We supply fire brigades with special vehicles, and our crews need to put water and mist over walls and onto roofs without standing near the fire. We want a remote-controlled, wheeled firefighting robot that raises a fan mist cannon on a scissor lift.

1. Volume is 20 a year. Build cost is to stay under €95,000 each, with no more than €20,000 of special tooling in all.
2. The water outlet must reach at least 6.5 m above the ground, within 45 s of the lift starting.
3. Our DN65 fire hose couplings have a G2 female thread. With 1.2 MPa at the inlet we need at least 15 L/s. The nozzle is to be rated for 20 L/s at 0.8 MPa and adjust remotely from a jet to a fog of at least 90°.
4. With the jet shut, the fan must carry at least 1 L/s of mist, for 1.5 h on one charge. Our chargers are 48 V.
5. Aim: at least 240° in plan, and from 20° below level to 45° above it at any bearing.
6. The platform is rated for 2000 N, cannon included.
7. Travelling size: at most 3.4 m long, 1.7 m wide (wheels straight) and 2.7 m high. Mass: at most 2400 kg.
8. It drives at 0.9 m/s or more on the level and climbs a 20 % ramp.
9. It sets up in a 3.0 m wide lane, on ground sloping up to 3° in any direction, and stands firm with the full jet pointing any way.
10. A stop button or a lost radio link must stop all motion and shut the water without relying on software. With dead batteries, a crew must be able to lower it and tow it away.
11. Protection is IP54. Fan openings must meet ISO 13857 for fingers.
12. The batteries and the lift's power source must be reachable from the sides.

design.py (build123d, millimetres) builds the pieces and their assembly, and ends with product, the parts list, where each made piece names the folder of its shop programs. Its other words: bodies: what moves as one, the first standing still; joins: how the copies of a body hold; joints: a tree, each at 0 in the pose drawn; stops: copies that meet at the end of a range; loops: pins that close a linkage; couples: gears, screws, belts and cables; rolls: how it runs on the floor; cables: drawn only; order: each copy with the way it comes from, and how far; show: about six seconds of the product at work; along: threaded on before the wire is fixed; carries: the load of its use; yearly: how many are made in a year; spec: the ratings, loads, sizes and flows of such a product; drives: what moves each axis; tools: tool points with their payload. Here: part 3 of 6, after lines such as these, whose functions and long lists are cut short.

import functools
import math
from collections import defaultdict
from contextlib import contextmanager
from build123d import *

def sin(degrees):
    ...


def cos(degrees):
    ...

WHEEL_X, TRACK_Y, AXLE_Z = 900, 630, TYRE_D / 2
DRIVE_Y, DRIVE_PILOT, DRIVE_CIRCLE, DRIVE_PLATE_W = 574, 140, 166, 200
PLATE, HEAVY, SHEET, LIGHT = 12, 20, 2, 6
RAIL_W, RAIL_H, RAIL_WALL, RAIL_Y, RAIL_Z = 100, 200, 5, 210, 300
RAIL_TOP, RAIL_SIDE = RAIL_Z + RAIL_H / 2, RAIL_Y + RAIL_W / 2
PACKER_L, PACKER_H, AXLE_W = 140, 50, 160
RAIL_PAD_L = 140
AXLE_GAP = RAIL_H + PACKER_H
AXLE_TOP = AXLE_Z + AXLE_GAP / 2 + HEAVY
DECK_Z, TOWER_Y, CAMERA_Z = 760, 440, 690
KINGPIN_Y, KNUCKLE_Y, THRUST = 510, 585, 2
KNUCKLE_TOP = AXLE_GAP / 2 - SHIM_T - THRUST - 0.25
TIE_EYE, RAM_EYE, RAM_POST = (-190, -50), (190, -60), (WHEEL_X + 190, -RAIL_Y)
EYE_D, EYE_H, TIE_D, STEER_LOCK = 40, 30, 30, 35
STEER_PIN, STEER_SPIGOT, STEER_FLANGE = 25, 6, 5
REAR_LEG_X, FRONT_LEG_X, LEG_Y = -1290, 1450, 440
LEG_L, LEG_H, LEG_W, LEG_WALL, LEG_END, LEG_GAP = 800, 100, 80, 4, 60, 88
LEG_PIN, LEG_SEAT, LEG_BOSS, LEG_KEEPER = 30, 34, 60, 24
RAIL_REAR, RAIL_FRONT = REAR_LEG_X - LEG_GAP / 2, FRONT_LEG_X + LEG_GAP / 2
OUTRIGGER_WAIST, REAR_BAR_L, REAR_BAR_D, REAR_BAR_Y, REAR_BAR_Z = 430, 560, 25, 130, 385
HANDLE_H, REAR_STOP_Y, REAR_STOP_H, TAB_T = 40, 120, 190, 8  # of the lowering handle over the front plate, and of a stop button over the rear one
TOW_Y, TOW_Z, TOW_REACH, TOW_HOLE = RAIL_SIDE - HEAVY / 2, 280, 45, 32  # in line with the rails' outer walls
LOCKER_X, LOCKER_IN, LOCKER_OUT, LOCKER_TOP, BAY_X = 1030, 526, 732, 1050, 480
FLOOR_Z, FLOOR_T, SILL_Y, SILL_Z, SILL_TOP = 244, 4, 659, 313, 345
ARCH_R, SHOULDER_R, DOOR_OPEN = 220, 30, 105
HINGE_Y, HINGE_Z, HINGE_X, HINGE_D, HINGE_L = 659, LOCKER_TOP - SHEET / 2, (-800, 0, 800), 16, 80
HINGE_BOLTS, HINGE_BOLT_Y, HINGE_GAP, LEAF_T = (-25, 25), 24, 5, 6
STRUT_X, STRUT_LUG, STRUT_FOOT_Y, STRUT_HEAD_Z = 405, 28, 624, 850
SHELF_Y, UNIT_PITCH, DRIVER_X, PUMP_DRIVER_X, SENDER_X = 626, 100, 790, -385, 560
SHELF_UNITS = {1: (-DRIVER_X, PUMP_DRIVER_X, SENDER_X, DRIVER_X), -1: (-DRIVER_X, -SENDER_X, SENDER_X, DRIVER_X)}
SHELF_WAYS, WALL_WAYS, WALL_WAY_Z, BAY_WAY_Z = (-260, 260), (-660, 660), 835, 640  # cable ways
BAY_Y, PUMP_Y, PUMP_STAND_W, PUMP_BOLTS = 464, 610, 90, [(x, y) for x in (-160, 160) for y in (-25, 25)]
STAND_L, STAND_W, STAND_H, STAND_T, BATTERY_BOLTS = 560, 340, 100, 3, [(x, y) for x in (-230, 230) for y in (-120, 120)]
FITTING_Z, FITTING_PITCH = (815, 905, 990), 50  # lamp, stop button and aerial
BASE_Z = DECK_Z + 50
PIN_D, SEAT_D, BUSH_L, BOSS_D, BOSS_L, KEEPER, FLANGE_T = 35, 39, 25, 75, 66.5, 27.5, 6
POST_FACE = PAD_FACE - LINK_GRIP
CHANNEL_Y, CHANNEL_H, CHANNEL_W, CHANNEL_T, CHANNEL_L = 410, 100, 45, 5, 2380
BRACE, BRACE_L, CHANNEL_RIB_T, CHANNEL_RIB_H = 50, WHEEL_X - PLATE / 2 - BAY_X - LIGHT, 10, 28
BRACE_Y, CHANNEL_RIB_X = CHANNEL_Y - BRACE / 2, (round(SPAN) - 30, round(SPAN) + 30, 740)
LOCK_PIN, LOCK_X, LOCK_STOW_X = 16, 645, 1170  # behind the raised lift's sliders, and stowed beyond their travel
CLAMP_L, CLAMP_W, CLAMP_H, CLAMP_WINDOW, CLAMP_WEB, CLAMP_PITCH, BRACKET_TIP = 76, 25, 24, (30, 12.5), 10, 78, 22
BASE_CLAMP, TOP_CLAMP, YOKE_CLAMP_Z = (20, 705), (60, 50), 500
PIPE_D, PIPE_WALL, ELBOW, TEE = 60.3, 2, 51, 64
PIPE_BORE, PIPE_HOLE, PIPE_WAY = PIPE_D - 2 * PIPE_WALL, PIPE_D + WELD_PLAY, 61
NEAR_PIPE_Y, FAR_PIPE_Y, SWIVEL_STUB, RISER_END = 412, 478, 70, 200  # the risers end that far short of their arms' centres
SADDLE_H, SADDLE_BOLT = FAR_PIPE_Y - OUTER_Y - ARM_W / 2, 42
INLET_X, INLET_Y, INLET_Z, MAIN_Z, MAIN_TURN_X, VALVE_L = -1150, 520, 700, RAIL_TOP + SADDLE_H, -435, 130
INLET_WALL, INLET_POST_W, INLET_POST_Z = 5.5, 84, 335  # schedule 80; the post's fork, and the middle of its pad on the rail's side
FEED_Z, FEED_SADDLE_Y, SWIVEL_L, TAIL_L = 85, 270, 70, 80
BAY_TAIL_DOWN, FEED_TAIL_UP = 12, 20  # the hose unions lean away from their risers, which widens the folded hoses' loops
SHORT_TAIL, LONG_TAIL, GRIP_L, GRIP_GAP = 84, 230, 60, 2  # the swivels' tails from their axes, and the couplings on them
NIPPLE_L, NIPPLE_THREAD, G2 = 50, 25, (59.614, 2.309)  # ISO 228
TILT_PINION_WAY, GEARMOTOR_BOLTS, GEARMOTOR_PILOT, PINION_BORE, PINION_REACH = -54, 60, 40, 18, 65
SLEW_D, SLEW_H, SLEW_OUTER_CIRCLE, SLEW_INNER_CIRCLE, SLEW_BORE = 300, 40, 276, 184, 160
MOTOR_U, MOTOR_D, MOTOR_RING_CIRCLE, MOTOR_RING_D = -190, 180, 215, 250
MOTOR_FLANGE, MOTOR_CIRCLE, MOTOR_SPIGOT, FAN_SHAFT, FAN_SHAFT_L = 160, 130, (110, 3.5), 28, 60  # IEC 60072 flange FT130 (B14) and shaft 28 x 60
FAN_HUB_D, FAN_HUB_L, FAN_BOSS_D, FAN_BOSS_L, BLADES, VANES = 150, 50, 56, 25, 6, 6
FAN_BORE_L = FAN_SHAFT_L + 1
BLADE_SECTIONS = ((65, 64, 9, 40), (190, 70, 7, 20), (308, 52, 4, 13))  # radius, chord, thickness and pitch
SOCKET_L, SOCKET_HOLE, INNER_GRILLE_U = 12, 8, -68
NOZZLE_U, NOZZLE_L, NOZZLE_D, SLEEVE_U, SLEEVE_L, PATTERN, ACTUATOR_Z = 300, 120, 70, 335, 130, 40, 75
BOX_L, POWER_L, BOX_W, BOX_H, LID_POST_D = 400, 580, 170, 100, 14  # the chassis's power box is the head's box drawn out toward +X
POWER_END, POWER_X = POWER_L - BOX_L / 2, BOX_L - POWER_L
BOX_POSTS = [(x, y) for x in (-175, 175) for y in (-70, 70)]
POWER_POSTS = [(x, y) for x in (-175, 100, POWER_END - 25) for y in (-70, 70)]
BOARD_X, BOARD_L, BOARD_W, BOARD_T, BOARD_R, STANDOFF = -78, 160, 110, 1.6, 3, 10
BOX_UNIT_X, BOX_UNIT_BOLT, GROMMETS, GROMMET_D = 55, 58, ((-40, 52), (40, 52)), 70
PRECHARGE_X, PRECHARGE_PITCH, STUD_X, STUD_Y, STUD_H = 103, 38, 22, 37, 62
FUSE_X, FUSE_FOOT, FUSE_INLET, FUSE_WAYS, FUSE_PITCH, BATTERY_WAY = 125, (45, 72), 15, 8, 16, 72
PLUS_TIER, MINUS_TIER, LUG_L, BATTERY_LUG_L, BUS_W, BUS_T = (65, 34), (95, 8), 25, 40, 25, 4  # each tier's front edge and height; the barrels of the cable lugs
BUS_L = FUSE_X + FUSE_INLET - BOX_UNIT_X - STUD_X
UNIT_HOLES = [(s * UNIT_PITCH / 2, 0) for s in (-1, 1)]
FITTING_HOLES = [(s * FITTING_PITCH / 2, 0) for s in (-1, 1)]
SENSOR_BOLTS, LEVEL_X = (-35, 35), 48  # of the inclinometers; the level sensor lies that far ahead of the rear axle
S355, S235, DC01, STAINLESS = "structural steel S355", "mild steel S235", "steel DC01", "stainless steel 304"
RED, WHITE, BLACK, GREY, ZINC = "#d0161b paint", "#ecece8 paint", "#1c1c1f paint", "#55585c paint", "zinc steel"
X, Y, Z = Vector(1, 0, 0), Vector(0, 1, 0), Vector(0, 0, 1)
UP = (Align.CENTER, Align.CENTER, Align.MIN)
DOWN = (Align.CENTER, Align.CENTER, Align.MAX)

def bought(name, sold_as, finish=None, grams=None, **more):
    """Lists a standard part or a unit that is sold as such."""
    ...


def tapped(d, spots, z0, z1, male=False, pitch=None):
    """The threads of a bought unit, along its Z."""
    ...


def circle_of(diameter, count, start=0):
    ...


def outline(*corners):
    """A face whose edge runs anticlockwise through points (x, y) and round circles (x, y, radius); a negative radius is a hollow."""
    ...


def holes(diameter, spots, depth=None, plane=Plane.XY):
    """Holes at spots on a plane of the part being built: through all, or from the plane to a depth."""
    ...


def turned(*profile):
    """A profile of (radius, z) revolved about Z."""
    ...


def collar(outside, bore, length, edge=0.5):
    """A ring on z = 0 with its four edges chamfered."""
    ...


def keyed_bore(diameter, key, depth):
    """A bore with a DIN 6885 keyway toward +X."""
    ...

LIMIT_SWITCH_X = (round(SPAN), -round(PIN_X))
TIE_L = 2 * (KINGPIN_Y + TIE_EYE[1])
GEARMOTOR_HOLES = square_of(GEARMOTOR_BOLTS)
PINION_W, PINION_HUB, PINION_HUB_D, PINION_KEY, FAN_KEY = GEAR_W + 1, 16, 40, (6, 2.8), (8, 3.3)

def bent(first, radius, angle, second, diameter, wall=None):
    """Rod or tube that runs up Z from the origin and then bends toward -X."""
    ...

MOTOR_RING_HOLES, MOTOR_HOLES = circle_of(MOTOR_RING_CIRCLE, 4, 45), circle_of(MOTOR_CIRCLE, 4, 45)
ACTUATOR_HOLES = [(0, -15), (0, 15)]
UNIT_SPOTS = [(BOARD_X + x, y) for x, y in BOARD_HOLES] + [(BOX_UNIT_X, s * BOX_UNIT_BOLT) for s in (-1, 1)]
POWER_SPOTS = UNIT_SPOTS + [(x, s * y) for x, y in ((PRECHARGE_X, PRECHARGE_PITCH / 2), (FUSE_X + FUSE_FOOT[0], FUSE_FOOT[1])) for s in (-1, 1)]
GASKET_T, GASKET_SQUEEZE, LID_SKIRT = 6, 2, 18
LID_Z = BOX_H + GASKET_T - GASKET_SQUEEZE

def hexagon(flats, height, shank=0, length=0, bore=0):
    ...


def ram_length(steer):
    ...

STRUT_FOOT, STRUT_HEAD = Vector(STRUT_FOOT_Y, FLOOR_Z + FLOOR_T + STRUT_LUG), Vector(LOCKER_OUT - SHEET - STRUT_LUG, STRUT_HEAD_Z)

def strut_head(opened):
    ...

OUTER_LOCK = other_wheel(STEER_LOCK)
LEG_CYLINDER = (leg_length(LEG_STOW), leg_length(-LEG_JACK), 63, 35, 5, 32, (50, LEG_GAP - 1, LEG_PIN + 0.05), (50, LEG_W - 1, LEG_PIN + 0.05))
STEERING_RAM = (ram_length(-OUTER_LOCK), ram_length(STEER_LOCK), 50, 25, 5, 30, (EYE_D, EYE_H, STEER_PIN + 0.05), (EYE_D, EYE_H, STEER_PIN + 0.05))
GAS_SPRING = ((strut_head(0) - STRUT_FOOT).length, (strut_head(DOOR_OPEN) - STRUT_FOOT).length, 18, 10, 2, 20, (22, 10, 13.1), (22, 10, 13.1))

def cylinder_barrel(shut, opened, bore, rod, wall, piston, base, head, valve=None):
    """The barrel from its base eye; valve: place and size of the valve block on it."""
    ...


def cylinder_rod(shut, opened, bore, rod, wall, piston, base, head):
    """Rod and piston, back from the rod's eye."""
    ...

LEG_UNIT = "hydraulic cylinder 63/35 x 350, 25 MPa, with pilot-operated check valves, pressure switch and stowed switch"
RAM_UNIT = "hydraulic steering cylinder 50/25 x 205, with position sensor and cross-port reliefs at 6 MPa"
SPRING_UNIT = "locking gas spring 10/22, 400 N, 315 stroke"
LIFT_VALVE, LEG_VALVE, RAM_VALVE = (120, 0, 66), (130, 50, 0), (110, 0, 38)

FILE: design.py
@bought("Leg barrel", LEG_UNIT, BLACK, 6800)
def make_leg_barrel():
    return cylinder_barrel(*LEG_CYLINDER, (LEG_VALVE, (80, 34, 50)))


@bought("Leg rod", LEG_UNIT, "chrome", 4700)
def make_leg_rod():
    return cylinder_rod(*LEG_CYLINDER)


@bought("Ram barrel", RAM_UNIT, BLACK, 5200)
def make_ram_barrel():
    return cylinder_barrel(*STEERING_RAM, (RAM_VALVE, (70, 30, 24)))


@bought("Ram rod", RAM_UNIT, "chrome", 2600)
def make_ram_rod():
    return cylinder_rod(*STEERING_RAM)


@bought("Strut tube", SPRING_UNIT, BLACK, 450)
def make_strut_tube():
    return cylinder_barrel(*GAS_SPRING)


@bought("Strut rod", SPRING_UNIT, "chrome", 250)
def make_strut_rod():
    return cylinder_rod(*GAS_SPRING)


HINGE = "butt hinge 80 x 68, 6 mm leaves tapped M6"


def hinge_leaf(side, knuckles):
    """A leaf under the sheet, with knuckles (x, length) on the X axis."""
    under = -SHEET / 2
    with BuildPart() as leaf:
        with Locations((0, side * 21.5, under)):
            Box(HINGE_L, 25, LEAF_T, align=DOWN)
        for x, length in knuckles:
            with Locations((x, 0, 0)):
                Cylinder(HINGE_D / 2, length, rotation=(0, 90, 0))
                with Locations((0, side * 7, under)):
                    Box(length, 6, LEAF_T, align=DOWN)
        Cylinder(4 + 0.05 * (side > 0), HINGE_L, rotation=(0, 90, 0), mode=Mode.SUBTRACT if side > 0 else Mode.ADD)
        add(holes(6, [(x, side * HINGE_BOLT_Y) for x in HINGE_BOLTS]), mode=Mode.SUBTRACT)
    return leaf.part


@bought("Fixed leaf", HINGE, ZINC, 150, threads=tapped(6, [(x, -HINGE_BOLT_Y) for x in HINGE_BOLTS], -1, -1 - LEAF_T))
def make_fixed_leaf():
    return hinge_leaf(-1, ((-30, 20), (30, 20)))


@bought("Door leaf", HINGE, ZINC, 120, threads=tapped(6, [(x, HINGE_BOLT_Y) for x in HINGE_BOLTS], -1, -1 - LEAF_T))
def make_door_leaf():
    return hinge_leaf(1, ((0, 39.8),))


LATCH = "quarter-turn cabinet latch, 22 mm"


@bought("Latch housing", LATCH, ZINC, 45, threads=tapped(22, [(0, 0)], -2, 5, True, 1.5))
def make_latch_housing():
    with BuildPart() as housing:
        add(turned((6.05, -8), (20, -8), (20, -SHEET), (11, -SHEET), (11, 5), (8.1, 5), (8.1, 1), (6.05, 1)))
        with Locations((11, -11, -8), (-11, 11, -8)):
            Box(4, 4, 3.5, align=DOWN)
    return housing.part


@bought("Latch cam", LATCH, ZINC, 35)
def make_latch_cam():
    with BuildPart() as cam:
        add(turned((0, -11.5), (6, -11.5), (6, 1.1), (8, 1.1), (8, 5), (0, 5)))
        with BuildSketch(Plane.XY.offset(-11.5)):
            add(outline((0, 0, 9), (36, 0, 9)))
        extrude(amount=3.3)
        with Locations((0, 0, 5)):
            Box(7, 7, 6, mode=Mode.SUBTRACT)
    return cam.part


@bought("Latch nut", "ring nut M22 x 1.5", ZINC, 12, threads=tapped(22, [(0, 0)], 0, 5, False, 1.5))
def make_latch_nut():
    return hexagon(27, 5, bore=22)


# ---------------------------------------------------------------- pipe fittings


@bought("Elbow", "weld elbow DN50, 90 degrees, short radius, 1.6 MPa", RED, 240, material=STAINLESS)
def make_elbow():
    with BuildPart() as elbow:
        with BuildSketch(Plane.YZ.offset(ELBOW)):
            Circle(PIPE_D / 2)
            Circle(PIPE_BORE / 2, mode=Mode.SUBTRACT)
        revolve(axis=Axis((ELBOW, ELBOW, 0), -Z), revolution_arc=90)
    return elbow.part

@bought("Tee", "weld tee DN50, 1.6 MPa", WHITE, 480, material=STAINLESS)
def make_tee():
    with BuildPart() as tee:
        for diameter, mode in ((PIPE_D, Mode.ADD), (PIPE_BORE, Mode.SUBTRACT)):
            Cylinder(diameter / 2, 2 * TEE, rotation=(90, 0, 0), mode=mode)
            Cylinder(diameter / 2 - 0.1, TEE, rotation=(0, 90, 0), align=UP, mode=mode)
    return tee.part


@bought("Pipe strap", "pipe saddle clip DIN 1593 for 60.3 mm", ZINC, 45, material="mild steel S235")
def make_pipe_strap():
    with BuildPart() as strap:
        with BuildSketch():
            Circle(PIPE_D / 2 + SHEET)
            Rectangle(2 * SADDLE_BOLT + 20, 2 * SHEET)
            Circle(PIPE_D / 2, mode=Mode.SUBTRACT)
            Rectangle(200, 100, align=(Align.CENTER, Align.MAX), mode=Mode.SUBTRACT)
        extrude(amount=10, both=True)
        add(holes(6.6, [(s * SADDLE_BOLT, 0) for s in (-1, 1)], plane=Plane.XZ), mode=Mode.SUBTRACT)
    return strap.part


KNEE_SWIVEL = "banjo swivel joint DN50, 1.6 MPa, EPDM seals, weld ends"
SWIVEL = "ball-race swivel joint DN50, 1.6 MPa, EPDM seals, two elbows with plain tails"
TILT_SWIVEL = "ball-race swivel joint DN50, 1.6 MPa, EPDM seals, G2 female and one elbow with a plain tail"
PIPE_STEP = FAR_PIPE_Y - NEAR_PIPE_Y


def banjo(profile, height):
    with BuildPart() as drum:
        add(turned(*profile))
        with BuildSketch(Plane.YZ.offset(36)):
            with Locations((0, height)):
                Circle(PIPE_D / 2)
        extrude(amount=SWIVEL_STUB - 36)
        add(holes(PIPE_BORE - 8, [(0, height)], SWIVEL_STUB, Plane.YZ), mode=Mode.SUBTRACT)
    return drum.part


@bought("Knee swivel ring", KNEE_SWIVEL, WHITE, 1400, material=STAINLESS)
def make_knee_swivel_ring():
    return banjo([(35.05, -27), (40.1, -27), (40.1, -32), (48, -32), (48, 32.5), (35.05, 32.5), (35.05, 23), (43, 23), (43, -23), (35.05, -23)], 0)


@bought("Knee swivel core", KNEE_SWIVEL, WHITE, 2400, material=STAINLESS)
def make_knee_swivel_core():
    top = PIPE_STEP + 32
    with BuildPart() as core:
        add(banjo([(0, -32), (40, -32), (40, -27.1), (35, -27.1), (35, 32.6), (48, 32.6), (48, top), (0, top), (0, top - 5), (28, top - 5), (28, -26), (0, -26)], PIPE_STEP))
        with PolarLocations(30, 4, 45):  # ports into the ring
            Box(20, 36, 46, mode=Mode.SUBTRACT)
    return core.part


SPINDLE = [(35, 28), (39, 28), (39, 38), (35, 38), (35, 52)]


def swivel_tail(reach):
    """A swivel's elbow: it leaves along Z and ends that far toward -X."""
    return bent(1, ELBOW, 90, reach - ELBOW, PIPE_D, PIPE_WALL)


def swivel_housing(reach):
    r, R, neck = PIPE_BORE / 2, PIPE_D / 2, SWIVEL_L - 1
    with BuildPart() as housing:
        add(turned((35.05, 16), (46, 16), (46, 54), (R + 2, 60), (R + 2, neck), (r - 1, neck), (r - 1, 52.1), (35.05, 52.1), (35.05, 38.1), (39.05, 38.1), (39.05, 27.9), (35.05, 27.9)))
        with Locations((0, 0, neck)):
            add(swivel_tail(reach))
    return housing.part


@bought("Swivel spindle", SWIVEL, "stainless steel", 950, material=STAINLESS)
def make_swivel_spindle():
    r, R = PIPE_BORE / 2, PIPE_D / 2
    with BuildPart() as spindle:
        add(turned((r - 1, 1), (R + 2, 1), (R + 2, 12), (35, 14), *SPINDLE, (r - 1, 52)))
        with Locations(Location((0, 0, 1), (180, 0, 0))):
            add(swivel_tail(SHORT_TAIL))
    return spindle.part


@bought("Swivel housing", SWIVEL, RED, 1850, material=STAINLESS)
def make_swivel_housing():
    return swivel_housing(LONG_TAIL)


G2_SOCKET = tapped(G2[0], [(0, 0)], 0, NIPPLE_THREAD, False, G2[1])


@bought("Tilt swivel spindle", TILT_SWIVEL, "stainless steel", 650, material=STAINLESS, threads=G2_SOCKET)
def make_tilt_swivel_spindle():
    return turned((G2[0] / 2, 0), (35, 0), *SPINDLE, (24, 52), (24, NIPPLE_THREAD), (G2[0] / 2, NIPPLE_THREAD))


@bought("Tilt swivel housing", TILT_SWIVEL, RED, 1450, material=STAINLESS)
def make_tilt_swivel_housing():
    return swivel_housing(SHORT_TAIL)


@bought("Trunnion cap", "hexagon cap G2 with flat seal, 1.6 MPa", "stainless steel", 380, material=STAINLESS, threads=G2_SOCKET)
def make_trunnion_cap():
    with BuildPart() as cap:
        add(hexagon(68, NIPPLE_THREAD + 5))
        add(holes(G2[0], [(0, 0)], NIPPLE_THREAD), mode=Mode.SUBTRACT)
    return cap.part


@bought("Grip coupling", "axially restrained pipe clamp coupling for plain 60.3 ends, 1.6 MPa, EPDM sleeve, takes 2 degrees and 1 mm of offset", "stainless steel", 600, material=STAINLESS)
def make_grip_coupling():
    with BuildPart() as coupling:
        Cylinder(40, GRIP_L)
        with Locations((42, -14, 0), (42, 14, 0)):  # the lock bars and their two screws
            Cylinder(8, GRIP_L - 4)
        with Locations((43, 0, -15), (43, 0, 15)):
            Cylinder(4, 56, rotation=(90, 0, 0))
        Hole(PIPE_D / 2)
    return coupling.part


@bought("Hose union", "hose union DN50 with weld end, nut and swaged ferrule, 1.6 MPa", "stainless steel", 650, material=STAINLESS)
def make_hose_union():
    r, R = PIPE_BORE / 2, PIPE_D / 2
    return turned((r, 0), (R, 0), (R, 12), (35, 14), (35, 34), (31, 35), (31, 39), (34.5, 40), (34.5, TAIL_L - 2), (32.5, TAIL_L), (24, TAIL_L), (24, 8))


@bought("Hose coupling", "fire hose coupling DN65, internal lug, 1.6 MPa, G2 female", "aluminium", 650, threads=tapped(G2[0], [(0, 0)], 5, 30, False, G2[1]))
def make_hose_coupling():
    R = G2[0] / 2
    with BuildPart() as coupling:
        add(turned((R, 0), (38, 0), (38, 30), (55, 44), (55, 72), (30, 72), (30, 60), (24, 45), (24, 30), (R, 30)))
        with PolarLocations(57, 2), Locations((0, 0, 58)):
            Box(10, 26, 28)
    return coupling.part


@bought("Water valve", "three-piece motorised ball valve DN50 with strainer and drain, shuts without power, 24 V 15 W, IP67, 1.6 MPa, weld ends", "brass", 4800, material=STAINLESS)
def make_water_valve():
    r, R = PIPE_BORE / 2, PIPE_D / 2
    with BuildPart() as valve:
        add(turned((r, 0), (R, 0), (R, 22), (43, 32), (43, VALVE_L - 32), (R, VALVE_L - 22), (R, VALVE_L), (r, VALVE_L)))
        with Locations((50, 0, VALVE_L / 2)):
            Box(30, 30, 30)
        with Locations((95, 0, VALVE_L / 2 + 10)):
            Box(64, 76, 96)
    return valve.part


@bought("Gun valve", "three-piece motorised ball valve DN50, spring return, 24 V 15 W, IP67, 1.6 MPa, weld ends", "stainless steel", 4300, material=STAINLESS)
def make_gun_valve():
    return make_water_valve()  # shut, it leaves the spray ring and the fan to make mist of 1.2 L/s


@bought("Nozzle socket", "weld socket M10 x 1", "stainless steel", 13, material=STAINLESS, threads=tapped(10, [(0, 0)], SOCKET_L, 0, False, 1))
def make_nozzle_socket():
    return collar(17, 10, SOCKET_L)


@bought("Mist nozzle", "brass mist nozzle M10 x 1 with face seal, 6 L/min", "brass", 22, threads=tapped(10, [(0, 0)], 0, -10, True, 1))
def make_mist_nozzle():
    with BuildPart() as nozzle:
        add(hexagon(14, 8, 10, 10))
        with Locations((0, 0, 8)):
            Cone(6, 4, 8, align=UP)
        Hole(1.5)
    return nozzle.part


# ---------------------------------------------------------------- drives of the head

SLEWING = "four-point slewing bearing 160 x 300 x 40, sealed"
GEARMOTOR = "worm gear motor 24 V 90 W, 30 rpm, 15 N m, self-locking, with hand-crank hexagon and a battery-free absolute multiturn encoder on its output, IP66"
FAN_MOTOR = "brushless motor 48 V 5 kW, 2900 rpm, IEC B14 face FT130, shaft 28 x 60, Hall sensors, IP65"
ACTUATOR = "lead screw actuator 24 V 25 W, 600 N, 40 stroke, with end switches, IP67"
GEARBOX_H, GEARMOTOR_X, GEARMOTOR_END, FAN_MOTOR_L, ACTUATOR_U, ACTUATOR_L = 72, 45, -230, 145, 265, 130


@bought("Slewing ring", SLEWING, "blackened steel", 7400, threads=tapped(10, circle_of(SLEW_OUTER_CIRCLE, 8, 22.5), 0, 22))
def make_slewing_ring():
    with BuildPart() as ring:
        add(turned((116, 0), (SLEW_D / 2, 0), (SLEW_D / 2, SLEW_H - 5), (116, SLEW_H - 5), (116, 26.1), (122.1, 20), (116, 13.9)))
        add(holes(10, circle_of(SLEW_OUTER_CIRCLE, 8, 22.5), 22), mode=Mode.SUBTRACT)
    return ring.part


@bought("Slewing race", SLEWING, "blackened steel", 5800, threads=tapped(10, circle_of(SLEW_INNER_CIRCLE, 6), SLEW_H, SLEW_H - 22))
def make_slewing_race():
    with BuildPart() as race:
        add(turned((80, 5), (115.95, 5), (115.95, 13.95), (122, 20), (115.95, 26.05), (115.95, SLEW_H), (80, SLEW_H)))
        add(holes(10, circle_of(SLEW_INNER_CIRCLE, 6), -22, Plane.XY.offset(SLEW_H)), mode=Mode.SUBTRACT)
    return race.part


@bought("Gearmotor", GEARMOTOR, GREY, 3600, threads=tapped(6, GEARMOTOR_HOLES, 0, -15) + tapped(6, GEARMOTOR_HOLES, -GEARBOX_H, 15 - GEARBOX_H))
def make_gearmotor():
    with BuildPart() as case:
        with BuildSketch():
            RectangleRounded(96, 96, 12)
        extrude(amount=-GEARBOX_H)
        add(collar(GEARMOTOR_PILOT - 0.05, PINION_BORE + 0.1, 4))
        with BuildSketch(Plane.XZ.offset(-40)):
            with Locations((GEARMOTOR_X, -GEARBOX_H / 2)):
                Circle(22)
        extrude(amount=100)
        with BuildSketch(Plane.XZ.offset(56)):
            with Locations((GEARMOTOR_X, -GEARBOX_H / 2)):
                Circle(33)
        extrude(amount=-GEARMOTOR_END - 56)
        add(turned((0, -56.1), (9.05, -56.1), (9.05, -46.1), (22.1, -46.1), (22.1, -25.9), (9.05, -25.9), (9.05, 0), (0, 0)), mode=Mode.SUBTRACT)
        add(holes(6, GEARMOTOR_HOLES, -15), mode=Mode.SUBTRACT)
        add(holes(6, GEARMOTOR_HOLES, 15, Plane.XY.offset(-GEARBOX_H)), mode=Mode.SUBTRACT)
    return case.part


def keyed_shaft(profile, diameter, key, z0, z1):
    with BuildPart() as shaft:
        add(turned(*profile))
        with Locations((0, 0, z0)):
            Box(diameter / 2 + 0.38 * key, key - 0.02, z1 - z0, align=(Align.MIN, Align.CENTER, Align.MIN))
    return shaft.part


@bought("Gearmotor shaft", GEARMOTOR, "steel", 400)
def make_gearmotor_shaft():
    r = PINION_BORE / 2 - 0.01
    return keyed_shaft([(0, -56), (r, -56), (r, -46), (22, -46), (22, -26), (r, -26), (r, PINION_REACH - 1), (r - 1, PINION_REACH), (0, PINION_REACH)], PINION_BORE, 6, 32, PINION_REACH - 3)


@bought("Fan motor", FAN_MOTOR, RED, 8500, threads=tapped(8, MOTOR_HOLES, 0, -16))
def make_fan_motor():
    r, flange, spigot = MOTOR_D / 2, MOTOR_FLANGE / 2, MOTOR_SPIGOT[0] / 2
    face = [(r, -15), (flange, -10), (flange, 0), (spigot, 0), (spigot, MOTOR_SPIGOT[1]), (spigot - 8, MOTOR_SPIGOT[1]), (spigot - 8, -3)]
    with BuildPart() as motor:
        add(turned((0, -FAN_MOTOR_L), (r - 14, -FAN_MOTOR_L), (r, 14 - FAN_MOTOR_L), *face, (20.05, -3), (20.05, -19.9), (55.1, -19.9), (55.1, -110.1), (0, -110.1)))
        add(holes(8, MOTOR_HOLES, -16), mode=Mode.SUBTRACT)
    return motor.part


@bought("Fan rotor", FAN_MOTOR, "steel", 3500, threads=tapped(10, [(0, 0)], FAN_SHAFT_L, FAN_SHAFT_L - 22))
def make_fan_rotor():
    r, end = FAN_SHAFT / 2 - 0.01, FAN_SHAFT_L
    with BuildPart() as rotor:  # its shoulder is level with the flange's face
        add(keyed_shaft([(0, -110), (55, -110), (55, -20), (20, -20), (20, 0), (r, 0), (r, end - 1), (r - 1, end), (0, end)], FAN_SHAFT, FAN_KEY[0], 5, end - 5))
        add(holes(10, [(0, 0)], -22, Plane.XY.offset(end)), mode=Mode.SUBTRACT)
    return rotor.part


@bought("Impeller", "cast aluminium axial impeller 620, six twisted aerofoil blades, balanced to G6.3, offset boss with bore 28 x 61 and keyway; 4 m3/s for 3.8 kW at 2900 rpm", "aluminium", 3400, material="aluminium A356")
def make_impeller():
    with BuildPart() as blade:
        for radius, chord, thickness, pitch in BLADE_SECTIONS:
            with BuildSketch(Plane.YZ.offset(radius)):
                with Locations(Location((0, FAN_BOSS_L + FAN_HUB_L / 2), pitch)):
                    add(outline((-chord / 2, 0, 0.8), (chord / 2, 0, 1.5), (chord / 6, thickness / 2 - 1, thickness / 2)))
        loft()
    with BuildPart() as impeller:
        boss, hub, top = FAN_BOSS_D / 2, FAN_HUB_D / 2, FAN_BOSS_L + FAN_HUB_L
        add(turned((0, 0), (boss, 0), (boss, FAN_BOSS_L), (hub, FAN_BOSS_L), (hub, top), (boss, top), (boss, FAN_BORE_L), (0, FAN_BORE_L)))
        with PolarLocations(0, BLADES, 30):
            add(blade.part)
        extrude(keyed_bore(FAN_SHAFT, *FAN_KEY), amount=FAN_BORE_L, mode=Mode.SUBTRACT)
    return impeller.part


ACTUATOR_REACH = SLEEVE_U - LIGHT - ACTUATOR_U


@bought("Actuator", ACTUATOR, BLACK, 600, threads=tapped(5, ACTUATOR_HOLES, 0, -11))
def make_actuator():
    with BuildPart() as case:
        add(turned((0, -ACTUATOR_L), (22, -ACTUATOR_L), (22, 0), (6.05, 0), (6.05, -30), (9.05, -30), (9.05, -40 - PATTERN), (0, -40 - PATTERN)))
        add(holes(5, ACTUATOR_HOLES, -11), mode=Mode.SUBTRACT)
    return case.part


@bought("Actuator rod", ACTUATOR, "chrome", 120, threads=tapped(6, [(0, 0)], ACTUATOR_REACH, ACTUATOR_REACH - 12))
def make_actuator_rod():
    return turned((0, -40), (9, -40), (9, -30), (6, -30), (6, ACTUATOR_REACH), (3, ACTUATOR_REACH), (3, ACTUATOR_REACH - 12), (0, ACTUATOR_REACH - 12))


# ---------------------------------------------------------------- power and electrics; each stands on z = 0

BATTERY, UNIT, BANK = (740, 360, 265), (150, 160, 70), (380, 160, 20)
DRIVER = "separate 24 V supply for its logic, safe torque off, CAN"  # only its capacitors lie on the 48 V bus until it is told to run


def case(size, radius, thread, spots, *details):
    """A housing with tapped holes underneath; details are further solids."""
    with BuildPart() as housing:
        with BuildSketch():
            RectangleRounded(size[0], size[1], radius)
        extrude(amount=size[2])
        for detail in details:
            add(detail)
        add(holes(thread, spots, 16), mode=Mode.SUBTRACT)
    return housing.part


def blocks(size, *spots):
    with BuildPart() as group:
        with Locations(*spots):
            Box(*size, align=UP)
    return group.part


def finned_unit():
    """A sealed driver with cooling fins, and a keyed socket at each end."""
    length, width, height = UNIT
    return case((length - 20, width, height - 16), 8, 6, UNIT_HOLES, blocks((length - 40, 4, 16), *[(0, y, height - 16) for y in range(-60, 61, 15)]), blocks((length, 110, 30), (0, 0, 12)))


@bought("Battery", "lithium iron phosphate battery 48 V 200 Ah, with BMS protection, thermistor, 300 A fuse, isolator and charging socket, IP65", "#26303c paint", 85000, threads=tapped(8, BATTERY_BOLTS, 0, 16))
def make_battery():
    length, width, height = BATTERY
    return case((length - 10, width - 10, height), 12, 8, BATTERY_BOLTS, blocks((length, width, 24), (0, 0, height - 24)), blocks((70, 50, 30), (SHELF_WAYS[1], 145, height)), blocks((20, 160, 22), (0, 0, height)))


PUMP_PORTS, PUMP_TERMINAL = (90, 0, 196), (245, 0, 190)


@bought("Power unit", "hydraulic power unit 48 V 3 kW, 7 L/min, relief 16 MPa, with filter, 12 L tank and emergency hand pump, IP65", GREY, 44000, threads=tapped(8, PUMP_BOLTS, 0, 16))
def make_power_unit():
    tank, block, motor = blocks((380, 160, 200), (-150, 0, 16)), blocks((100, 150, 180), (PUMP_PORTS[0], 0, 16)), holes(150, [(0, 96)], 200, Plane.YZ.offset(140))
    hand_pump = holes(40, [(-60, -55)], 60, Plane.XY.offset(216)), holes(24, [(-55, 280)], -90, Plane.YZ.offset(-45))  # with the socket for its lever
    return case((680, 160, 16), 15, 8, PUMP_BOLTS, tank, block, motor, *hand_pump, blocks((90, 140, 40), (PUMP_TERMINAL[0], 0, 150)), holes(50, [(-300, -40)], 16, Plane.XY.offset(216)))


@bought("Valve bank", "solenoid valve bank, six 4/3 sections, 16 MPa, 24 V 20 W coils with manual overrides, CAN driver and switch inputs, IP67", "#3c5a8a paint", 14000, threads=tapped(6, BOX_POSTS, 0, 16))
def make_valve_bank():
    stations = [-125 + 50 * k for k in range(6)]
    spools = [(x, y) for x in stations for y in (-38, 38)]
    coils, overrides = holes(40, spools, 60, Plane.XY.offset(120)), holes(14, spools, 12, Plane.XY.offset(180))  # with the hand pump, these stow the legs of a dead machine
    return case(BANK, 6, 6, BOX_POSTS, blocks((48, 140, 100), *[(x, 0, 20) for x in stations]), blocks((40, 150, 100), (-170, 0, 20), (170, 0, 20)), coils, overrides)


@bought("Wheel driver", f"brushless motor driver 48 V 60 A, {DRIVER}, brake output fed from the 24 V that allows torque, IP65", "aluminium", 1500, threads=tapped(6, UNIT_HOLES, 0, 16))
def make_wheel_driver():
    return finned_unit()


@bought("Pump driver", f"motor driver 48 V 120 A, {DRIVER}, IP65", "aluminium", 1600, threads=tapped(6, UNIT_HOLES, 0, 16))
def make_pump_driver():
    return finned_unit()


@bought("Converter", "DC converter 48 V to 24 V 20 A, IP65", "black anodised aluminium", 1400, threads=tapped(6, UNIT_HOLES, 0, 16))
def make_converter():
    return finned_unit()


@bought("Radio", "radio control receiver, 24 V 5 W, CAN, with two safety contacts (PL d) that open on the sender's stop button or within 0.5 s of a lost link, and a start contact, IP67", "#d8a818 paint", 900, threads=tapped(6, UNIT_HOLES, 0, 16))
def make_radio():
    return case((UNIT[0] - 20, UNIT[1], 54), 8, 6, UNIT_HOLES, blocks((UNIT[0], 110, 30), (0, 0, 12)))


@bought("Video sender", "four-channel video transmitter, 24 V 15 W, IP67", "black anodised aluminium", 900, threads=tapped(6, UNIT_HOLES, 0, 16))
def make_video_sender():
    return finned_unit()


def box_unit(length, height, *details):
    """A part inside a control box, with a lug at each end."""
    with BuildPart() as unit:
        Box(16, 2 * BOX_UNIT_BOLT + 12, BOARD_T, align=UP)
        Box(length, 96, height, align=UP)
        for detail in details:
            add(detail)
        add(holes(4.5, [(0, s * BOX_UNIT_BOLT) for s in (-1, 1)]), mode=Mode.SUBTRACT)
    return unit.part


BATTERY_LEAD = 19
FUSE_Y = [FUSE_PITCH * (k - (FUSE_WAYS - 1) / 2) for k in range(FUSE_WAYS)]
CORES = (7, 10, 4, 12, 7, 7, 7, 4)  # of each way: rear left wheel, pump, aiming, fan, front left, rear right and front right wheel, converter


def cable_lug(x, y, z, core, length):
    """A cable lug along X under its nut, on a terminal whose front edge and top are x and z; it is drawn with its unit."""
    with BuildPart() as part:
        with Locations((x - 18, y, z)):
            Box(20, min(core + 3, 20), 2, align=(Align.MIN, Align.CENTER, Align.MIN))
        with Locations((x - 10, y, z + 2)):
            Cylinder(min(core + 3, 16) / 2 - 0.5, 6, align=UP)
        add(holes(core + 1, [(y, z + core / 2)], length, Plane.YZ.offset(x)))
    return part.part


@bought("Contactor", "main contactor 48 V 300 A, 24 V 8 W coil with diode, mirror contact", "black plastic", 650, threads=tapped(8, [(STUD_X, -STUD_Y)], STUD_H, STUD_H - 16))
def make_contactor():
    with BuildPart() as contactor:
        add(box_unit(64, 20, holes(48, [(-6, 0)], 58), blocks((20, 22, STUD_H), (STUD_X, -STUD_Y, 0), (STUD_X, STUD_Y, 0)), cable_lug(STUD_X + 10, STUD_Y, STUD_H, BATTERY_LEAD, BATTERY_LUG_L)))
        add(holes(8, [(STUD_X, -STUD_Y)], -16, Plane.XY.offset(STUD_H)), mode=Mode.SUBTRACT)
    return contactor.part


@bought("Precharge", "precharge unit 48 V: a relay and a 22 ohm 50 W resistor fill the drivers, and at 90 % it passes its 24 V on to the contactor's coil", "black anodised aluminium", 110)
def make_precharge():
    with BuildPart() as unit:
        Box(26, PRECHARGE_PITCH + 10, BOARD_T, align=UP)
        Box(26, 26, STUD_H, align=UP)
        add(holes(4.5, [(0, s * PRECHARGE_PITCH / 2) for s in (-1, 1)]), mode=Mode.SUBTRACT)
    return unit.part


@bought("Fuse block", "two-tier fuse block 58 V for eight bolt-down fuses, one fed by itself, with cover and minus bar", "black plastic", 900, threads=tapped(8, [(FUSE_INLET, -STUD_Y)], STUD_H, STUD_H - 16))
def make_fuse_block():
    width, from_back = FUSE_WAYS * FUSE_PITCH, (Align.MIN, Align.CENTER, Align.MIN)
    with BuildPart() as block:
        for length, height in (MINUS_TIER, PLUS_TIER, (PLUS_TIER[0] - 20, PLUS_TIER[1] + 16)):  # minus bar, fuses and their cover
            Box(length, width, height, align=from_back)
        add(blocks((16, 2 * FUSE_FOOT[1] + 12, BOARD_T), (FUSE_FOOT[0], 0, 0)))
        add(blocks((20, 22, STUD_H), (FUSE_INLET, -STUD_Y, 0)))
        add(blocks((20, 18, MINUS_TIER[1]), (MINUS_TIER[0] - 10, BATTERY_WAY - 1, 0)))
        add(cable_lug(MINUS_TIER[0], BATTERY_WAY, MINUS_TIER[1], BATTERY_LEAD, BATTERY_LUG_L))
        for y, core in zip(FUSE_Y, CORES):
            for x, z in (PLUS_TIER, MINUS_TIER):
                add(cable_lug(x, y, z, core, LUG_L))
        add(holes(4.5, [(FUSE_FOOT[0], s * FUSE_FOOT[1]) for s in (-1, 1)]), mode=Mode.SUBTRACT)
        add(holes(8, [(FUSE_INLET, -STUD_Y)], -16, Plane.XY.offset(STUD_H)), mode=Mode.SUBTRACT)
    return block.part


@bought("Fan driver", f"brushless motor driver 48 V, 140 A steady and 200 A peak, {DRIVER}, IP67", "aluminium", 2000, threads=tapped(6, UNIT_HOLES, 0, 16))
def make_fan_driver():
    return finned_unit()  # sheds its 100 W into the open air and the deck


@bought("Axis driver", f"DC servo driver 48 V, three channels of 8 A set to 24 V, {DRIVER}", "aluminium", 450)
def make_axis_driver():
    return box_unit(50, 36, blocks((14, 80, 12), (0, 0, 36)))


FITTING_THREADS = tapped(6, FITTING_HOLES, 0, 16)


@bought("Lamp", "LED work lamp 24 V 18 W, IP67", "#e8e8e0 plastic", 450, threads=FITTING_THREADS)
def make_lamp():
    return case((120, 64, 40), 14, 6, FITTING_HOLES, holes(30, [(-36, 0), (0, 0), (36, 0)], 44))


@bought("Stop button", "emergency stop button in its box, two channels, IP66", "#e01010 plastic", 220, threads=FITTING_THREADS)
def make_stop_button():
    return case((70, 66, 46), 8, 6, FITTING_HOLES, turned((0, 46), (11, 46), (11, 60), (20, 60), (20, 68), (14, 74), (0, 74)))


@bought("Lowering handle", "sprung pull handle in its box, for a 6 mm Bowden cable", "#e01010 plastic", 180, threads=FITTING_THREADS)
def make_lowering_handle():
    return case((70, 36, 22), 6, 6, FITTING_HOLES, holes(10, [(0, 0)], 50), blocks((64, 16, 14), (0, 0, 46)))


@bought("Aerial", "whip aerial on a wall foot", "black plastic", 160, threads=FITTING_THREADS)
def make_aerial():
    return case((70, 36, 34), 6, 6, FITTING_HOLES, holes(9, [(0, 20)], -150, Plane.XZ))


@bought("Camera", "driving camera with obstacle sensor, 24 V 4 W, IP67", "black plastic", 260, threads=FITTING_THREADS)
def make_camera():
    return case((76, 50, 40), 8, 6, FITTING_HOLES, holes(32, [(-14, 0)], 54), holes(16, [(22, 0)], 44))


@bought("Flame detector", "infrared flame detector 24 V 3 W, IP67", RED, 1100, threads=FITTING_THREADS)
def make_flame_detector():
    return case((80, 20, 18), 4, 6, FITTING_HOLES, blocks((110, 78, 70), (0, 26, 16)), holes(56, [(26, 51)], 70, Plane.YZ))


@bought("Thermal camera", "thermal and daylight camera 24 V 6 W, IP67", WHITE, 900, threads=FITTING_THREADS)
def make_thermal_camera():
    return case((80, 20, 24), 4, 6, FITTING_HOLES, holes(60, [(0, 48)], 130, Plane.YZ.offset(-55)))


@bought("Angle sensor", "inclinometer 24 V 1 W, CAN, IP67", "black plastic", 120)
def make_angle_sensor():
    with BuildPart() as sensor:
        Box(86, 30, 4, align=UP)
        Box(50, 40, 24, align=UP)
        add(holes(6.6, [(x, 0) for x in SENSOR_BOLTS]), mode=Mode.SUBTRACT)
    return sensor.part


@bought("Level sensor", "two-axis inclinometer 24 V 1 W, 10 degrees each way, CAN, IP67", "black plastic", 120)
def make_level_sensor():
    return make_angle_sensor()


@bought("Limit switch", "inductive proximity switch M18 x 1, flush, 8 mm range, 24 V", "#e07818 plastic", 50, threads=tapped(18, [(0, 0)], 0, -CHANNEL_T, True, 1))
def make_limit_switch():
    with BuildPart() as switch:  # senses the end of a slider pin, which passes 3 mm from it
        add(hexagon(24, 4, 18, CHANNEL_T))
        Cylinder(8, 28, align=UP)
    return switch.part


# ---------------------------------------------------------------- putting it together

PLACES, BODIES, JOINS, JOINTS, LOOPS, DRIVES, STOPS = defaultdict(list), defaultdict(list), [], [], [], [], []
ORDER = [[]]  # the steps of the product, and of the groups that are being built aside
SIDES, ENDS = {1: "left", -1: "right"}, {1: "front", -1: "rear"}


def at(x=0, y=0, z=0, up=Z, along=None):
    """A place: where a piece's origin goes, and where its Z and X point."""
    return Location(Plane((x, y, z), x_dir=along or (X if abs(up.X) < 0.9 else Y), z_dir=up))


def spin(degrees):
    return Rot(0, 0, degrees)


def point(place, *local):
    return [round(v, 3) for v in (place * Pos(*local or (0, 0, 0))).position]


def way_of(place, local):
    return [round(v, 5) + 0 for v in ((place * Pos(local)).position - place.position).normalized()]


def copy_of(name, place, body, joins=None):
    PLACES[name].append(place)
    copy = f"{name}-{len(PLACES[name])}"
    BODIES[body].append(copy)
    for kind, others in (joins or {}).items():
        JOINS.extend([copy, other, kind] for other in ([others] if isinstance(others, str) else others))
    return copy


def step(copies, place, way, travel, then=None):
    """way: where the copies come from, in the place's own axes; a list of moves is a path. then: a last move, in the robot's axes."""
    if then is not None:
        way = [way * travel]
    if isinstance(way, list):
        path = [Vector(way_of(place, move)) * move.length for move in way] + [then] * (then is not None)
        ORDER[-1].append({"put": copies, "path": [[round(v, 2) for v in move] for move in path]})
    else:
        ORDER[-1].append({"put": copies, "from": way_of(place, way), "travel": travel})


def put(name, place, body, way=Z, travel=150, then=None, **joins):
    copy = copy_of(name, place, body, joins)
    step([copy], place, way, travel, then)
    return copy


def put_unit(parts, way=Z, travel=150, then=None, **joins):
    """The parts (name, place, body) of one bought unit; the joins are those of the first."""
    copies = [copy_of(*part, joins if k == 0 else None) for k, part in enumerate(parts)]
    step(copies, parts[0][1], way, travel, then)
    return copies


def screws(name, face, spots, body, then=None):
    """Screws whose heads bear on a face, driven against its Z."""
    copies = [copy_of(name, face * Pos(*spot), body) for spot in spots]
    step(copies, face, Z, int(name.rpartition("x")[2]) + 5 if "x" in name else 30, then)
    return copies


@contextmanager
def group(name, way, travel):
    ORDER.append([])
    yield
    steps = ORDER.pop()
    ORDER[-1].append({"group": name, "steps": steps})
    step([f"@{name}"], at(), way, travel)


def joint(name, kind, on, moves, place, axis=Z, span=None, **more):
    JOINTS.append({"name": name, "type": kind, "on": on, "moves": moves, "at": point(place), "axis": way_of(place, axis), **({"range": [round(v, 3) for v in span]} if span else {}), **more})


def loop(first, second, place):
    LOOPS.append({"between": [first, second], "at": point(place), "axis": way_of(place, Z)})


def pin(name, place, body, travel=130, keeper=KEEPER, then=None, screw="Screw M8x16"):
    """A flanged pin and its keeper screw; the place's Z is the way it goes in, its X points to the screw."""
    copy = put(name, place, body, -Z, travel, then)
    screws(screw, place * at(keeper, 0, -FLANGE_T, -Z), [(0, 0)], body)
    return copy


def sleeve(name, screw, place, length, body, then=None, spigot=0, rim=4):
    put(name, place * Pos(0, 0, -spigot), body, Z, spigot + length + 8, then)
    screws(screw, place * Pos(0, 0, length + rim), [(0, 0)], body, then)


def between(base, head, axis):
    """The places of a cylinder's barrel and rod."""
    along = (Vector(head) - Vector(base)).normalized()
    return at(*base, axis, along), at(*head, axis, along)


def elbow(frame, corner, a, b, body, way, onto):
    """An elbow whose ends point along a and b from the corner; it comes from way."""
    copy = copy_of("Elbow", frame * at(*corner, a.cross(b), a), body, {"weld": onto})
    step([copy], frame, way, 80)
    return copy


def pipe(name, frame, start, along, body, onto, way=X, travel=80):
    return put(name, frame * at(*start, Z if abs(along.Z) < 0.9 else Y, along), body, way, travel, weld=onto)


def strap(seat, body, tube, then=None):
    put("Pipe strap", seat * Pos(0, 0, PLATE / 2), body, Y, 40, then, clamp=tube)
    screws("Screw M6x12", seat * at(0, SHEET, PLATE / 2, Y), [(s * SADDLE_BOLT, 0) for s in (-1, 1)], body, then)


def grip(place, body, way, travel, onto):
    """A coupling on the gap between two plain pipe ends; the place's Z runs along the pipe, its X points to the lock."""
    return put("Grip coupling", place, body, way, travel, clamp=onto)


def buffer(seat, body, onto):
    """A rubber buffer on its post; the seat's Z points to what strikes it, its Y away from the plate that the post stands on."""
    put("Buffer post", seat * Pos(0, 0, -PLATE), body, Y, 60, weld=onto)
    return put("Buffer", seat, body, Z, 15)


def control_box(name, place, body, way, travel, power=False):
    """The head's box with the axis driver, or the chassis's longer one with contactor and fuses."""
    length, posts, spots, tray, gasket, lid = (
        (POWER_L, POWER_POSTS, POWER_SPOTS, "Power tray", "Power gasket", "Power lid") if power else (BOX_L, BOX_POSTS, UNIT_SPOTS, "Box tray", "Lid gasket", "Box lid"))
    units = {"Controller board": BOARD_X, **({"Contactor": BOX_UNIT_X, "Precharge": PRECHARGE_X, "Fuse block": FUSE_X} if power else {"Axis driver": BOX_UNIT_X})}
    with group(name, way, travel):
        tray = put(tray, place, body)
        ends = [place * at(x - k * SHEET, 0, 0, X * k, Y * k) for x, k in ((length - BOX_L / 2, 1), (-BOX_L / 2, -1))]
        for spot in posts:
            put("Lid post", place * Pos(*spot, SHEET), body, weld=tray)
        walls = [put("Box end", end, body, weld=tray) for end in ends]
        for spot in spots:
            put("Standoff", place * Pos(*spot), body, -Z, 20, press=tray)
        for wall, end in zip(walls, ends):
            for spot in GROMMETS:
                put("Grommet", end * Pos(*spot), body, Z, 20, snap=wall)
        for unit, x in list(units.items())[::-1]:
            put(unit, place * Pos(x, 0, STANDOFF), body)
        screws("Screw M4x8", place * Pos(0, 0, STANDOFF + BOARD_T), spots, body)
        if power:
            link = place * Pos(BOX_UNIT_X + STUD_X, -STUD_Y, STANDOFF + STUD_H)
            put("Bus link", link, body)
            screws("Screw M8x16", link * Pos(0, 0, BUS_T), [(0, 0), (BUS_L, 0)], body)
        put(gasket, place * Pos(0, 0, LID_Z - GASKET_T), body)
        put(lid, place * Pos(0, 0, LID_Z), body)
        screws("Screw M6x12", place * Pos(0, 0, LID_Z + SHEET), posts, body)


LANES = defaultdict(list)  # by body, the places where the harness is held, in the order that it passes them


def cable_bracket(name, body, frame, x, y, z, clamps, onto):
    """A bracket that reaches from y toward the frame's middle, for cables along X at height z; they lie on its side away from z = 0."""
    flip, side = (-1 if y > 0 else 1), (1 if z > 0 else -1)
    lane = frame * at(x, y, z, Z * flip)
    LANES[body].append((lane, side * flip, clamps))
    if clamps:
        put(name, lane * Pos(0, 0, -side * flip * (CLAMP_H + LIGHT) / 2), body, Y, 20, weld=onto)


def cable_clamps(body):
    for lane, side, clamps in LANES[body]:
        for k in range(clamps):
            seat = lane * at(0, CLAMP_PITCH * (k + 1), -side * CLAMP_H / 2, Z * side)
            put("Cable clamp", seat, body, Z, 10)
            screws("Screw M6x30", seat * Pos(0, 0, CLAMP_H), [(0, 0)], body)


def under(place, depth):
    """The back of the plate that a unit stands on."""
    return place * at(0, 0, -depth, -Z)


# The frame is welded in one piece with its lockers.
C, WORLD = "chassis", at()
LOCKERS = {1: WORLD, -1: spin(180)}
PUMP_SEAT = Pos(0, PUMP_Y, FLOOR_Z + FLOOR_T + STAND_H) * spin(180)
BATTERY_SEAT = LOCKERS[-1] * Pos(0, BAY_Y, FLOOR_Z + FLOOR_T + STAND_H)
CHASSIS_BOX = LOCKERS[-1] * Pos(POWER_X, SHELF_Y, DECK_Z + SHEET)
REAR_STOP = at(RAIL_REAR - PLATE, REAR_STOP_Y, OUTRIGGER_WAIST + REAR_STOP_H, -X, -Y)
rails = {1: put("Main rail", at((RAIL_REAR + RAIL_FRONT) / 2, RAIL_Y, RAIL_Z), C)}  # the rails go through the inner outrigger plates before anything holds them apart
inner_plates = [put("Inner outrigger plate", at(x - out * (LEG_GAP / 2 + PLATE), 0, 0, X * out, Y * out), C, weld=rails[1]) for x, out in ((REAR_LEG_X, -1), (FRONT_LEG_X, 1))]
rails[-1] = put("Main rail", at((RAIL_REAR + RAIL_FRONT) / 2, -RAIL_Y, RAIL_Z), C, X, RAIL_FRONT - RAIL_REAR, weld=inner_plates)
axle_plates = {-WHEEL_X: "Rear axle bar", WHEEL_X: "Front axle plate"}
lower = {x: put(name, at(x, 0, AXLE_Z - AXLE_GAP / 2 - HEAVY), C, -Z, 100, weld=list(rails.values())) for x, name in axle_plates.items()}
towers = []
for x, name in axle_plates.items():
    carriers = [put("Packer", at(x, s * RAIL_Y, RAIL_TOP + PACKER_H / 2), C, weld=rails[s]) for s in SIDES]
    if x < 0:
        carriers += [put("Rear drive plate", at(x, s * (DRIVE_Y - PLATE), AXLE_Z, Y * s), C, weld=lower[x]) for s in SIDES]
    upper = put(name, at(x, 0, AXLE_TOP - HEAVY), C, weld=carriers)
    towers.append(put("Tower", at(x - PLATE / 2, 0, 0, X), C, Y, weld=upper))

for x, out in ((REAR_LEG_X, -1), (FRONT_LEG_X, 1)):
    plate = put("Outer outrigger plate", at(x + out * LEG_GAP / 2, 0, 0, X * out, Y * out), C, weld=list(rails.values()))
    for s in SIDES:
        put("Tow eye", at(x + out * (LEG_GAP / 2 + PLATE + TOW_REACH), s * TOW_Y + out * HEAVY / 2, TOW_Z, Y * -out, X * out), C, X, 60, weld=plate)
        if out < 0:
            put("Rear bar", at(RAIL_REAR - PLATE - REAR_BAR_D / 2, s * REAR_BAR_Y, REAR_BAR_Z, -X, Y * s), C, weld=plate)
    if out < 0:
        put("Stop tab", REAR_STOP * Pos(0, 0, -TAB_T), C, Y, weld=plate)
HANDLE = at(RAIL_FRONT + PLATE, 0, OUTRIGGER_WAIST + HANDLE_H, X)
put("Handle tab", HANDLE * Pos(0, 0, -LIGHT), C, weld=plate)
put("Ram post", at(*RAM_POST, RAIL_TOP + PLATE), C, weld=put("Rail pad", at(*RAM_POST, RAIL_TOP), C, weld=rails[-1]))
channels, TRIMS = {}, []
for s, side in LOCKERS.items():
    post = put("Base post", side * at(0, POST_FACE, BASE_Z, -Y), C, Y, weld=rails[s])
    if s > 0:
        cable_bracket("Base bracket", C, at(up=-X, along=Z), BASE_CLAMP[1], POST_FACE - PLATE, -BASE_CLAMP[0], 2, post)
    walls = [put("Bulkhead", side * at(x, 0, 0, X), C, X, weld=rails[s]) for x in (-BAY_X - LIGHT, BAY_X)]
    floor = put("Bay floor", side, C, Y, 500, weld=[rails[s], *walls])
    put(*(("Pump stand", PUMP_SEAT) if s > 0 else ("Battery stand", BATTERY_SEAT)), C, weld=floor)
    bay_wall = put("Bay wall", side, C, Y, 500, weld=[rails[s], *walls])
    put("Strut lug", side * at(STRUT_X, *tuple(STRUT_FOOT)[:2], X), C, Y, weld=floor)
    braces = {k: put("Channel brace", side * at(k * (BAY_X + LIGHT + BRACE_L / 2), BRACE_Y, DECK_Z - BRACE / 2, Z, X * k), C, weld=[walls[k > 0], towers[k * s > 0]]) for k in ENDS}
    channels[s] = put("Guide channel", side * Pos(0, CHANNEL_Y, BASE_Z), C, weld=[*towers, *walls, *braces.values()])
    for k, brace in braces.items():
        for x in CHANNEL_RIB_X:
            put("Channel rib", side * at(k * x - CHANNEL_RIB_T / 2, CHANNEL_Y, BASE_Z, X), C, Y, weld=[channels[s], brace])
    shell = put("Locker shell" if s > 0 else "Battery locker shell", side, C, weld=walls)
    gutter = put("Gutter", side, C, [-Z * 10, Y * 200], weld=shell)
    for x, name in ((-1, "Locker rear"), (1, "Locker front")):
        put(name, at(x * (LOCKER_X - SHEET / 2) - s * SHEET / 2, 0, 0, X * s, Y * s), C, Z * (x * s), weld=[shell, gutter])
    TRIMS += [("Bay trim", side * at(x, RAIL_SIDE, BAY_WAY_Z, Y), bay_wall) for x in SHELF_WAYS]
    TRIMS += [("Shelf trim", side * Pos(x, SHELF_Y, DECK_Z), shell) for x in SHELF_WAYS[s < 0:]]
    TRIMS += [("Wall trim", side * at(x, LOCKER_IN, WALL_WAY_Z, Y), shell) for x in WALL_WAYS]

# The water main, from the hose coupling to the hose that feeds the lift.
MAIN_SADDLES = [at(x, RAIL_Y, MAIN_Z, X) for x in (-780, -560)]
for seat in MAIN_SADDLES:
    put("Main saddle", seat, C, Y, weld=rails[1])
stay = put("Inlet stay", at(INLET_X, CHANNEL_Y + PLATE, INLET_Z, -Y), C, -Z, 60, weld=channels[1])
inlet_pad = put("Rail pad", at(INLET_X - INLET_POST_W / 2 + RAIL_PAD_L / 2 - 10, RAIL_SIDE, INLET_POST_Z, Y), C, Z, 60, weld=rails[1])
main = pipe("Water main", WORLD, (INLET_X + ELBOW + VALVE_L, RAIL_Y, MAIN_Z), X, C, [], [Z * 12, -X * 1100])
last = elbow(WORLD, (MAIN_TURN_X, RAIL_Y, MAIN_Z), -X, Y, C, -Y, main)
last = pipe("Bay pipe", WORLD, (MAIN_TURN_X, RAIL_Y + ELBOW, MAIN_Z), Y, C, last, X, 500)
downward = Vector(cos(BAY_TAIL_DOWN), 0, -sin(BAY_TAIL_DOWN))
last = elbow(WORLD, (MAIN_TURN_X, FAR_PIPE_Y, MAIN_Z), -Y, downward, C, Y, last)
BAY_TAIL = at(MAIN_TURN_X, FAR_PIPE_Y, MAIN_Z, downward, Y) * Pos(0, 0, ELBOW)
put("Hose union", BAY_TAIL, C, Z, 100, weld=last)
last = put("Water valve", at(INLET_X + ELBOW, RAIL_Y, MAIN_Z, X, Z), C, -Z, 100, weld=main)
last = elbow(WORLD, (INLET_X, RAIL_Y, MAIN_Z), X, Z, C, -X, last)
last = pipe("Drop pipe", WORLD, (INLET_X, RAIL_Y, MAIN_Z + ELBOW), Z, C, last)
last = elbow(WORLD, (INLET_X, RAIL_Y, INLET_Z), -Z, Y, C, Z, last)
last = pipe("Inlet pipe", WORLD, (INLET_X, RAIL_Y + ELBOW, INLET_Z), Y, C, [last, stay], X, 300)
put("Inlet post", at(INLET_X, RAIL_SIDE + 2 * PLATE, INLET_Z, -Y), C, [-Y * 60, -Z * 60], weld=[last, inlet_pad])
put("Inlet nipple", at(INLET_X, INLET_Y, INLET_Z, Y), C, weld=last)
COUPLING = at(INLET_X, INLET_Y + NIPPLE_L - NIPPLE_THREAD - 5, INLET_Z, Y)
put("Hose coupling", COUPLING, C, Z, 40)
for seat in MAIN_SADDLES:
    strap(seat, C, main)
for name, place, wall in TRIMS:
    put(name, place, C, Z, 15, snap=wall)
cable_clamps(C)

# Steering: two knuckles on kingpins, a tie rod and a ram. Frame and knuckles are bored in line after welding, and shims take up the gaps between them.
KNUCKLES = {s: at(WHEEL_X, s * KINGPIN_Y, AXLE_Z) for s in SIDES}
for s, knuckle in KNUCKLES.items():
    body = f"{SIDES[s]} knuckle"
    plate_at = lambda z: knuckle * at(0, 0, z - s * HEAVY / 2, Z * s)
    with group(body, Y * s, 250):
        plates = [put("Knuckle foot", plate_at(HEAVY / 2 - KNUCKLE_TOP), body)]
        web = put("Knuckle web", knuckle * at(0, s * (DRIVE_Y - PLATE - KINGPIN_Y), 0, Y * s), body, weld=plates[0])
        plates.append(put("Steering lever" if s > 0 else "Steering arm", plate_at(KNUCKLE_TOP - HEAVY / 2), body, Z * s, weld=web))
        for plate, end in zip(plates, (-1, 1)):
            put("Leg bush", knuckle * at(0, 0, end * (KNUCKLE_TOP - HEAVY), Z * end), body, Z, 30, press=plate)
    for end in (-1, 1):
        put("Kingpin washer", knuckle * at(0, 0, end * KNUCKLE_TOP, Z * end, Y * s), body, X, 100)
        put("Kingpin shim", knuckle * at(0, 0, end * AXLE_GAP / 2, Z * -end, Y * s), C, X, 100)
        pin("Kingpin", knuckle * at(0, 0, end * (AXLE_GAP / 2 + HEAVY), Z * -end, Y * -s), C, 55, LEG_KEEPER)
STEER_Z = AXLE_Z + KNUCKLE_TOP
TIE_ENDS = {s: at(WHEEL_X + TIE_EYE[0], s * TIE_L / 2, STEER_Z) for s in SIDES}
with group("tie rod", [Z * 5, Y * 1200], 0):
    tube = put("Tie rod", TIE_ENDS[-1] * at(0, EYE_D / 2, 0.25 + EYE_H / 2, Z, Y), "tie rod")
    for s, end in TIE_ENDS.items():
        put("Tie rod eye", end * Pos(0, 0, 0.25), "tie rod", Y * s, weld=tube)
RAM_BASE, RAM_HEAD = at(*RAM_POST, STEER_Z), at(WHEEL_X + RAM_EYE[0], KINGPIN_Y + RAM_EYE[1], STEER_Z)
RAM = between(*(point(end, 0, 0, 0.25 + EYE_H / 2) for end in (RAM_BASE, RAM_HEAD)), Z)
ram = put_unit([("Ram barrel", RAM[0], "ram barrel"), ("Ram rod", RAM[1], "ram rod")])
for end, body in ((TIE_ENDS[1], "left knuckle"), (TIE_ENDS[-1], "right knuckle"), (RAM_HEAD, "left knuckle"), (RAM_BASE, C)):
    sleeve("Steering sleeve", "Screw M12x55", end, EYE_H + 0.5, body, None, STEER_SPIGOT, STEER_FLANGE)
joint("steer", "hinge", C, "left knuckle", KNUCKLES[1], span=(-OUTER_LOCK, STEER_LOCK))
joint("steer right", "hinge", C, "right knuckle", KNUCKLES[-1])
joint("tie rod", "hinge", "left knuckle", "tie rod", TIE_ENDS[1] * Pos(0, 0, EYE_H / 2))
loop("right knuckle", "tie rod", TIE_ENDS[-1] * Pos(0, 0, EYE_H / 2))
joint("ram swing", "hinge", C, "ram barrel", RAM[0])
joint("ram stroke", "slide", "ram barrel", "ram rod", RAM[0], X, [v - ram_length(0) for v in STEERING_RAM[:2]])
loop("left knuckle", "ram rod", RAM[1])
DRIVES.append({"joint": "steer", "by": ram, "rated": 1050, "peak": 1650, "speed": 15, "brake": True})  # 6 MPa pulls 8.8 kN, on 124 mm at full lock and 190 straight ahead; the shut valve is the brake

# Gas springs of the doors, power and electrics in the lockers.
OPENED, STRUTS = {1: DOOR_OPEN, -1: 0}, {}
for s, side in LOCKERS.items():
    foot, head = (side * at(STRUT_X, spot.X, spot.Y, -X) for spot in (STRUT_FOOT, strut_head(OPENED[s])))
    tube, rod = between(point(foot, 0, 0, 5.25), point(head, 0, 0, 5.25), X)
    STRUTS[s] = head, tube, rod, put_unit([("Strut tube", tube, f"{SIDES[s]} door strut"), ("Strut rod", rod, f"{SIDES[s]} door strut rod")], X, 130, Y * (400 * s))
    sleeve("Strut sleeve", "Screw M8x25", foot, 10.5, C, Z * 150)
SHELF = {1: ("Wheel driver", "Pump driver", "Video sender", "Wheel driver"), -1: ("Wheel driver", "Converter", "Radio", "Wheel driver")}
for s, side in LOCKERS.items():
    for x, name in zip(SHELF_UNITS[s], SHELF[s]):
        unit = side * Pos(x, SHELF_Y, DECK_Z + SHEET)
        put(name, unit, C, Y, 200)
        screws("Screw M6x12", under(unit, SHEET), UNIT_HOLES, C)
    if s > 0:
        bank = Pos(0, SHELF_Y, DECK_Z + SHEET)
        put("Valve bank", bank, C, Y, 200)
        screws("Screw M6x12", under(bank, SHEET), BOX_POSTS, C)
    else:
        control_box("chassis box", CHASSIS_BOX, C, -Y, 220, power=True)
        screws("Screw M6x12", under(CHASSIS_BOX, SHEET), POWER_POSTS, C)
    for z, name in zip(FITTING_Z, ("Lamp", "Stop button", "Aerial")):
        fitting = at(LOCKER_X, s * SHELF_Y, z, X)
        put(name, fitting, C)
        screws("Screw M6x12", under(fitting, SHEET), FITTING_HOLES, C)
    camera = at(s * (WHEEL_X + PLATE / 2), 0, CAMERA_Z, X * s)
    put("Camera", camera, C)
    screws("Screw M6x20", under(camera, PLATE), FITTING_HOLES, C)
    for x in LIMIT_SWITCH_X:
        put("Limit switch", side * at(x, CHANNEL_Y, BASE_Z, Y), C, Z, 12)
    for k in ENDS:
        put("Lock pin", side * Pos(k * LOCK_STOW_X, BRACE_Y, BASE_Z + CHANNEL_H / 2), C, snap=channels[s])
LEVEL_SENSOR = at(LEVEL_X - WHEEL_X, 0, AXLE_TOP, Z, Y)
put("Level sensor", LEVEL_SENSOR, C)
screws("Screw M6x12", LEVEL_SENSOR * Pos(0, 0, 4), [(x, 0) for x in SENSOR_BOLTS], C)
put("Stop button", REAR_STOP, C)
screws("Screw M6x20", under(REAR_STOP, TAB_T), FITTING_HOLES, C)
put("Lowering handle", HANDLE, C)
screws("Screw M6x16", under(HANDLE, LIGHT), FITTING_HOLES, C)
put("Power unit", PUMP_SEAT, C, -Y, 300)
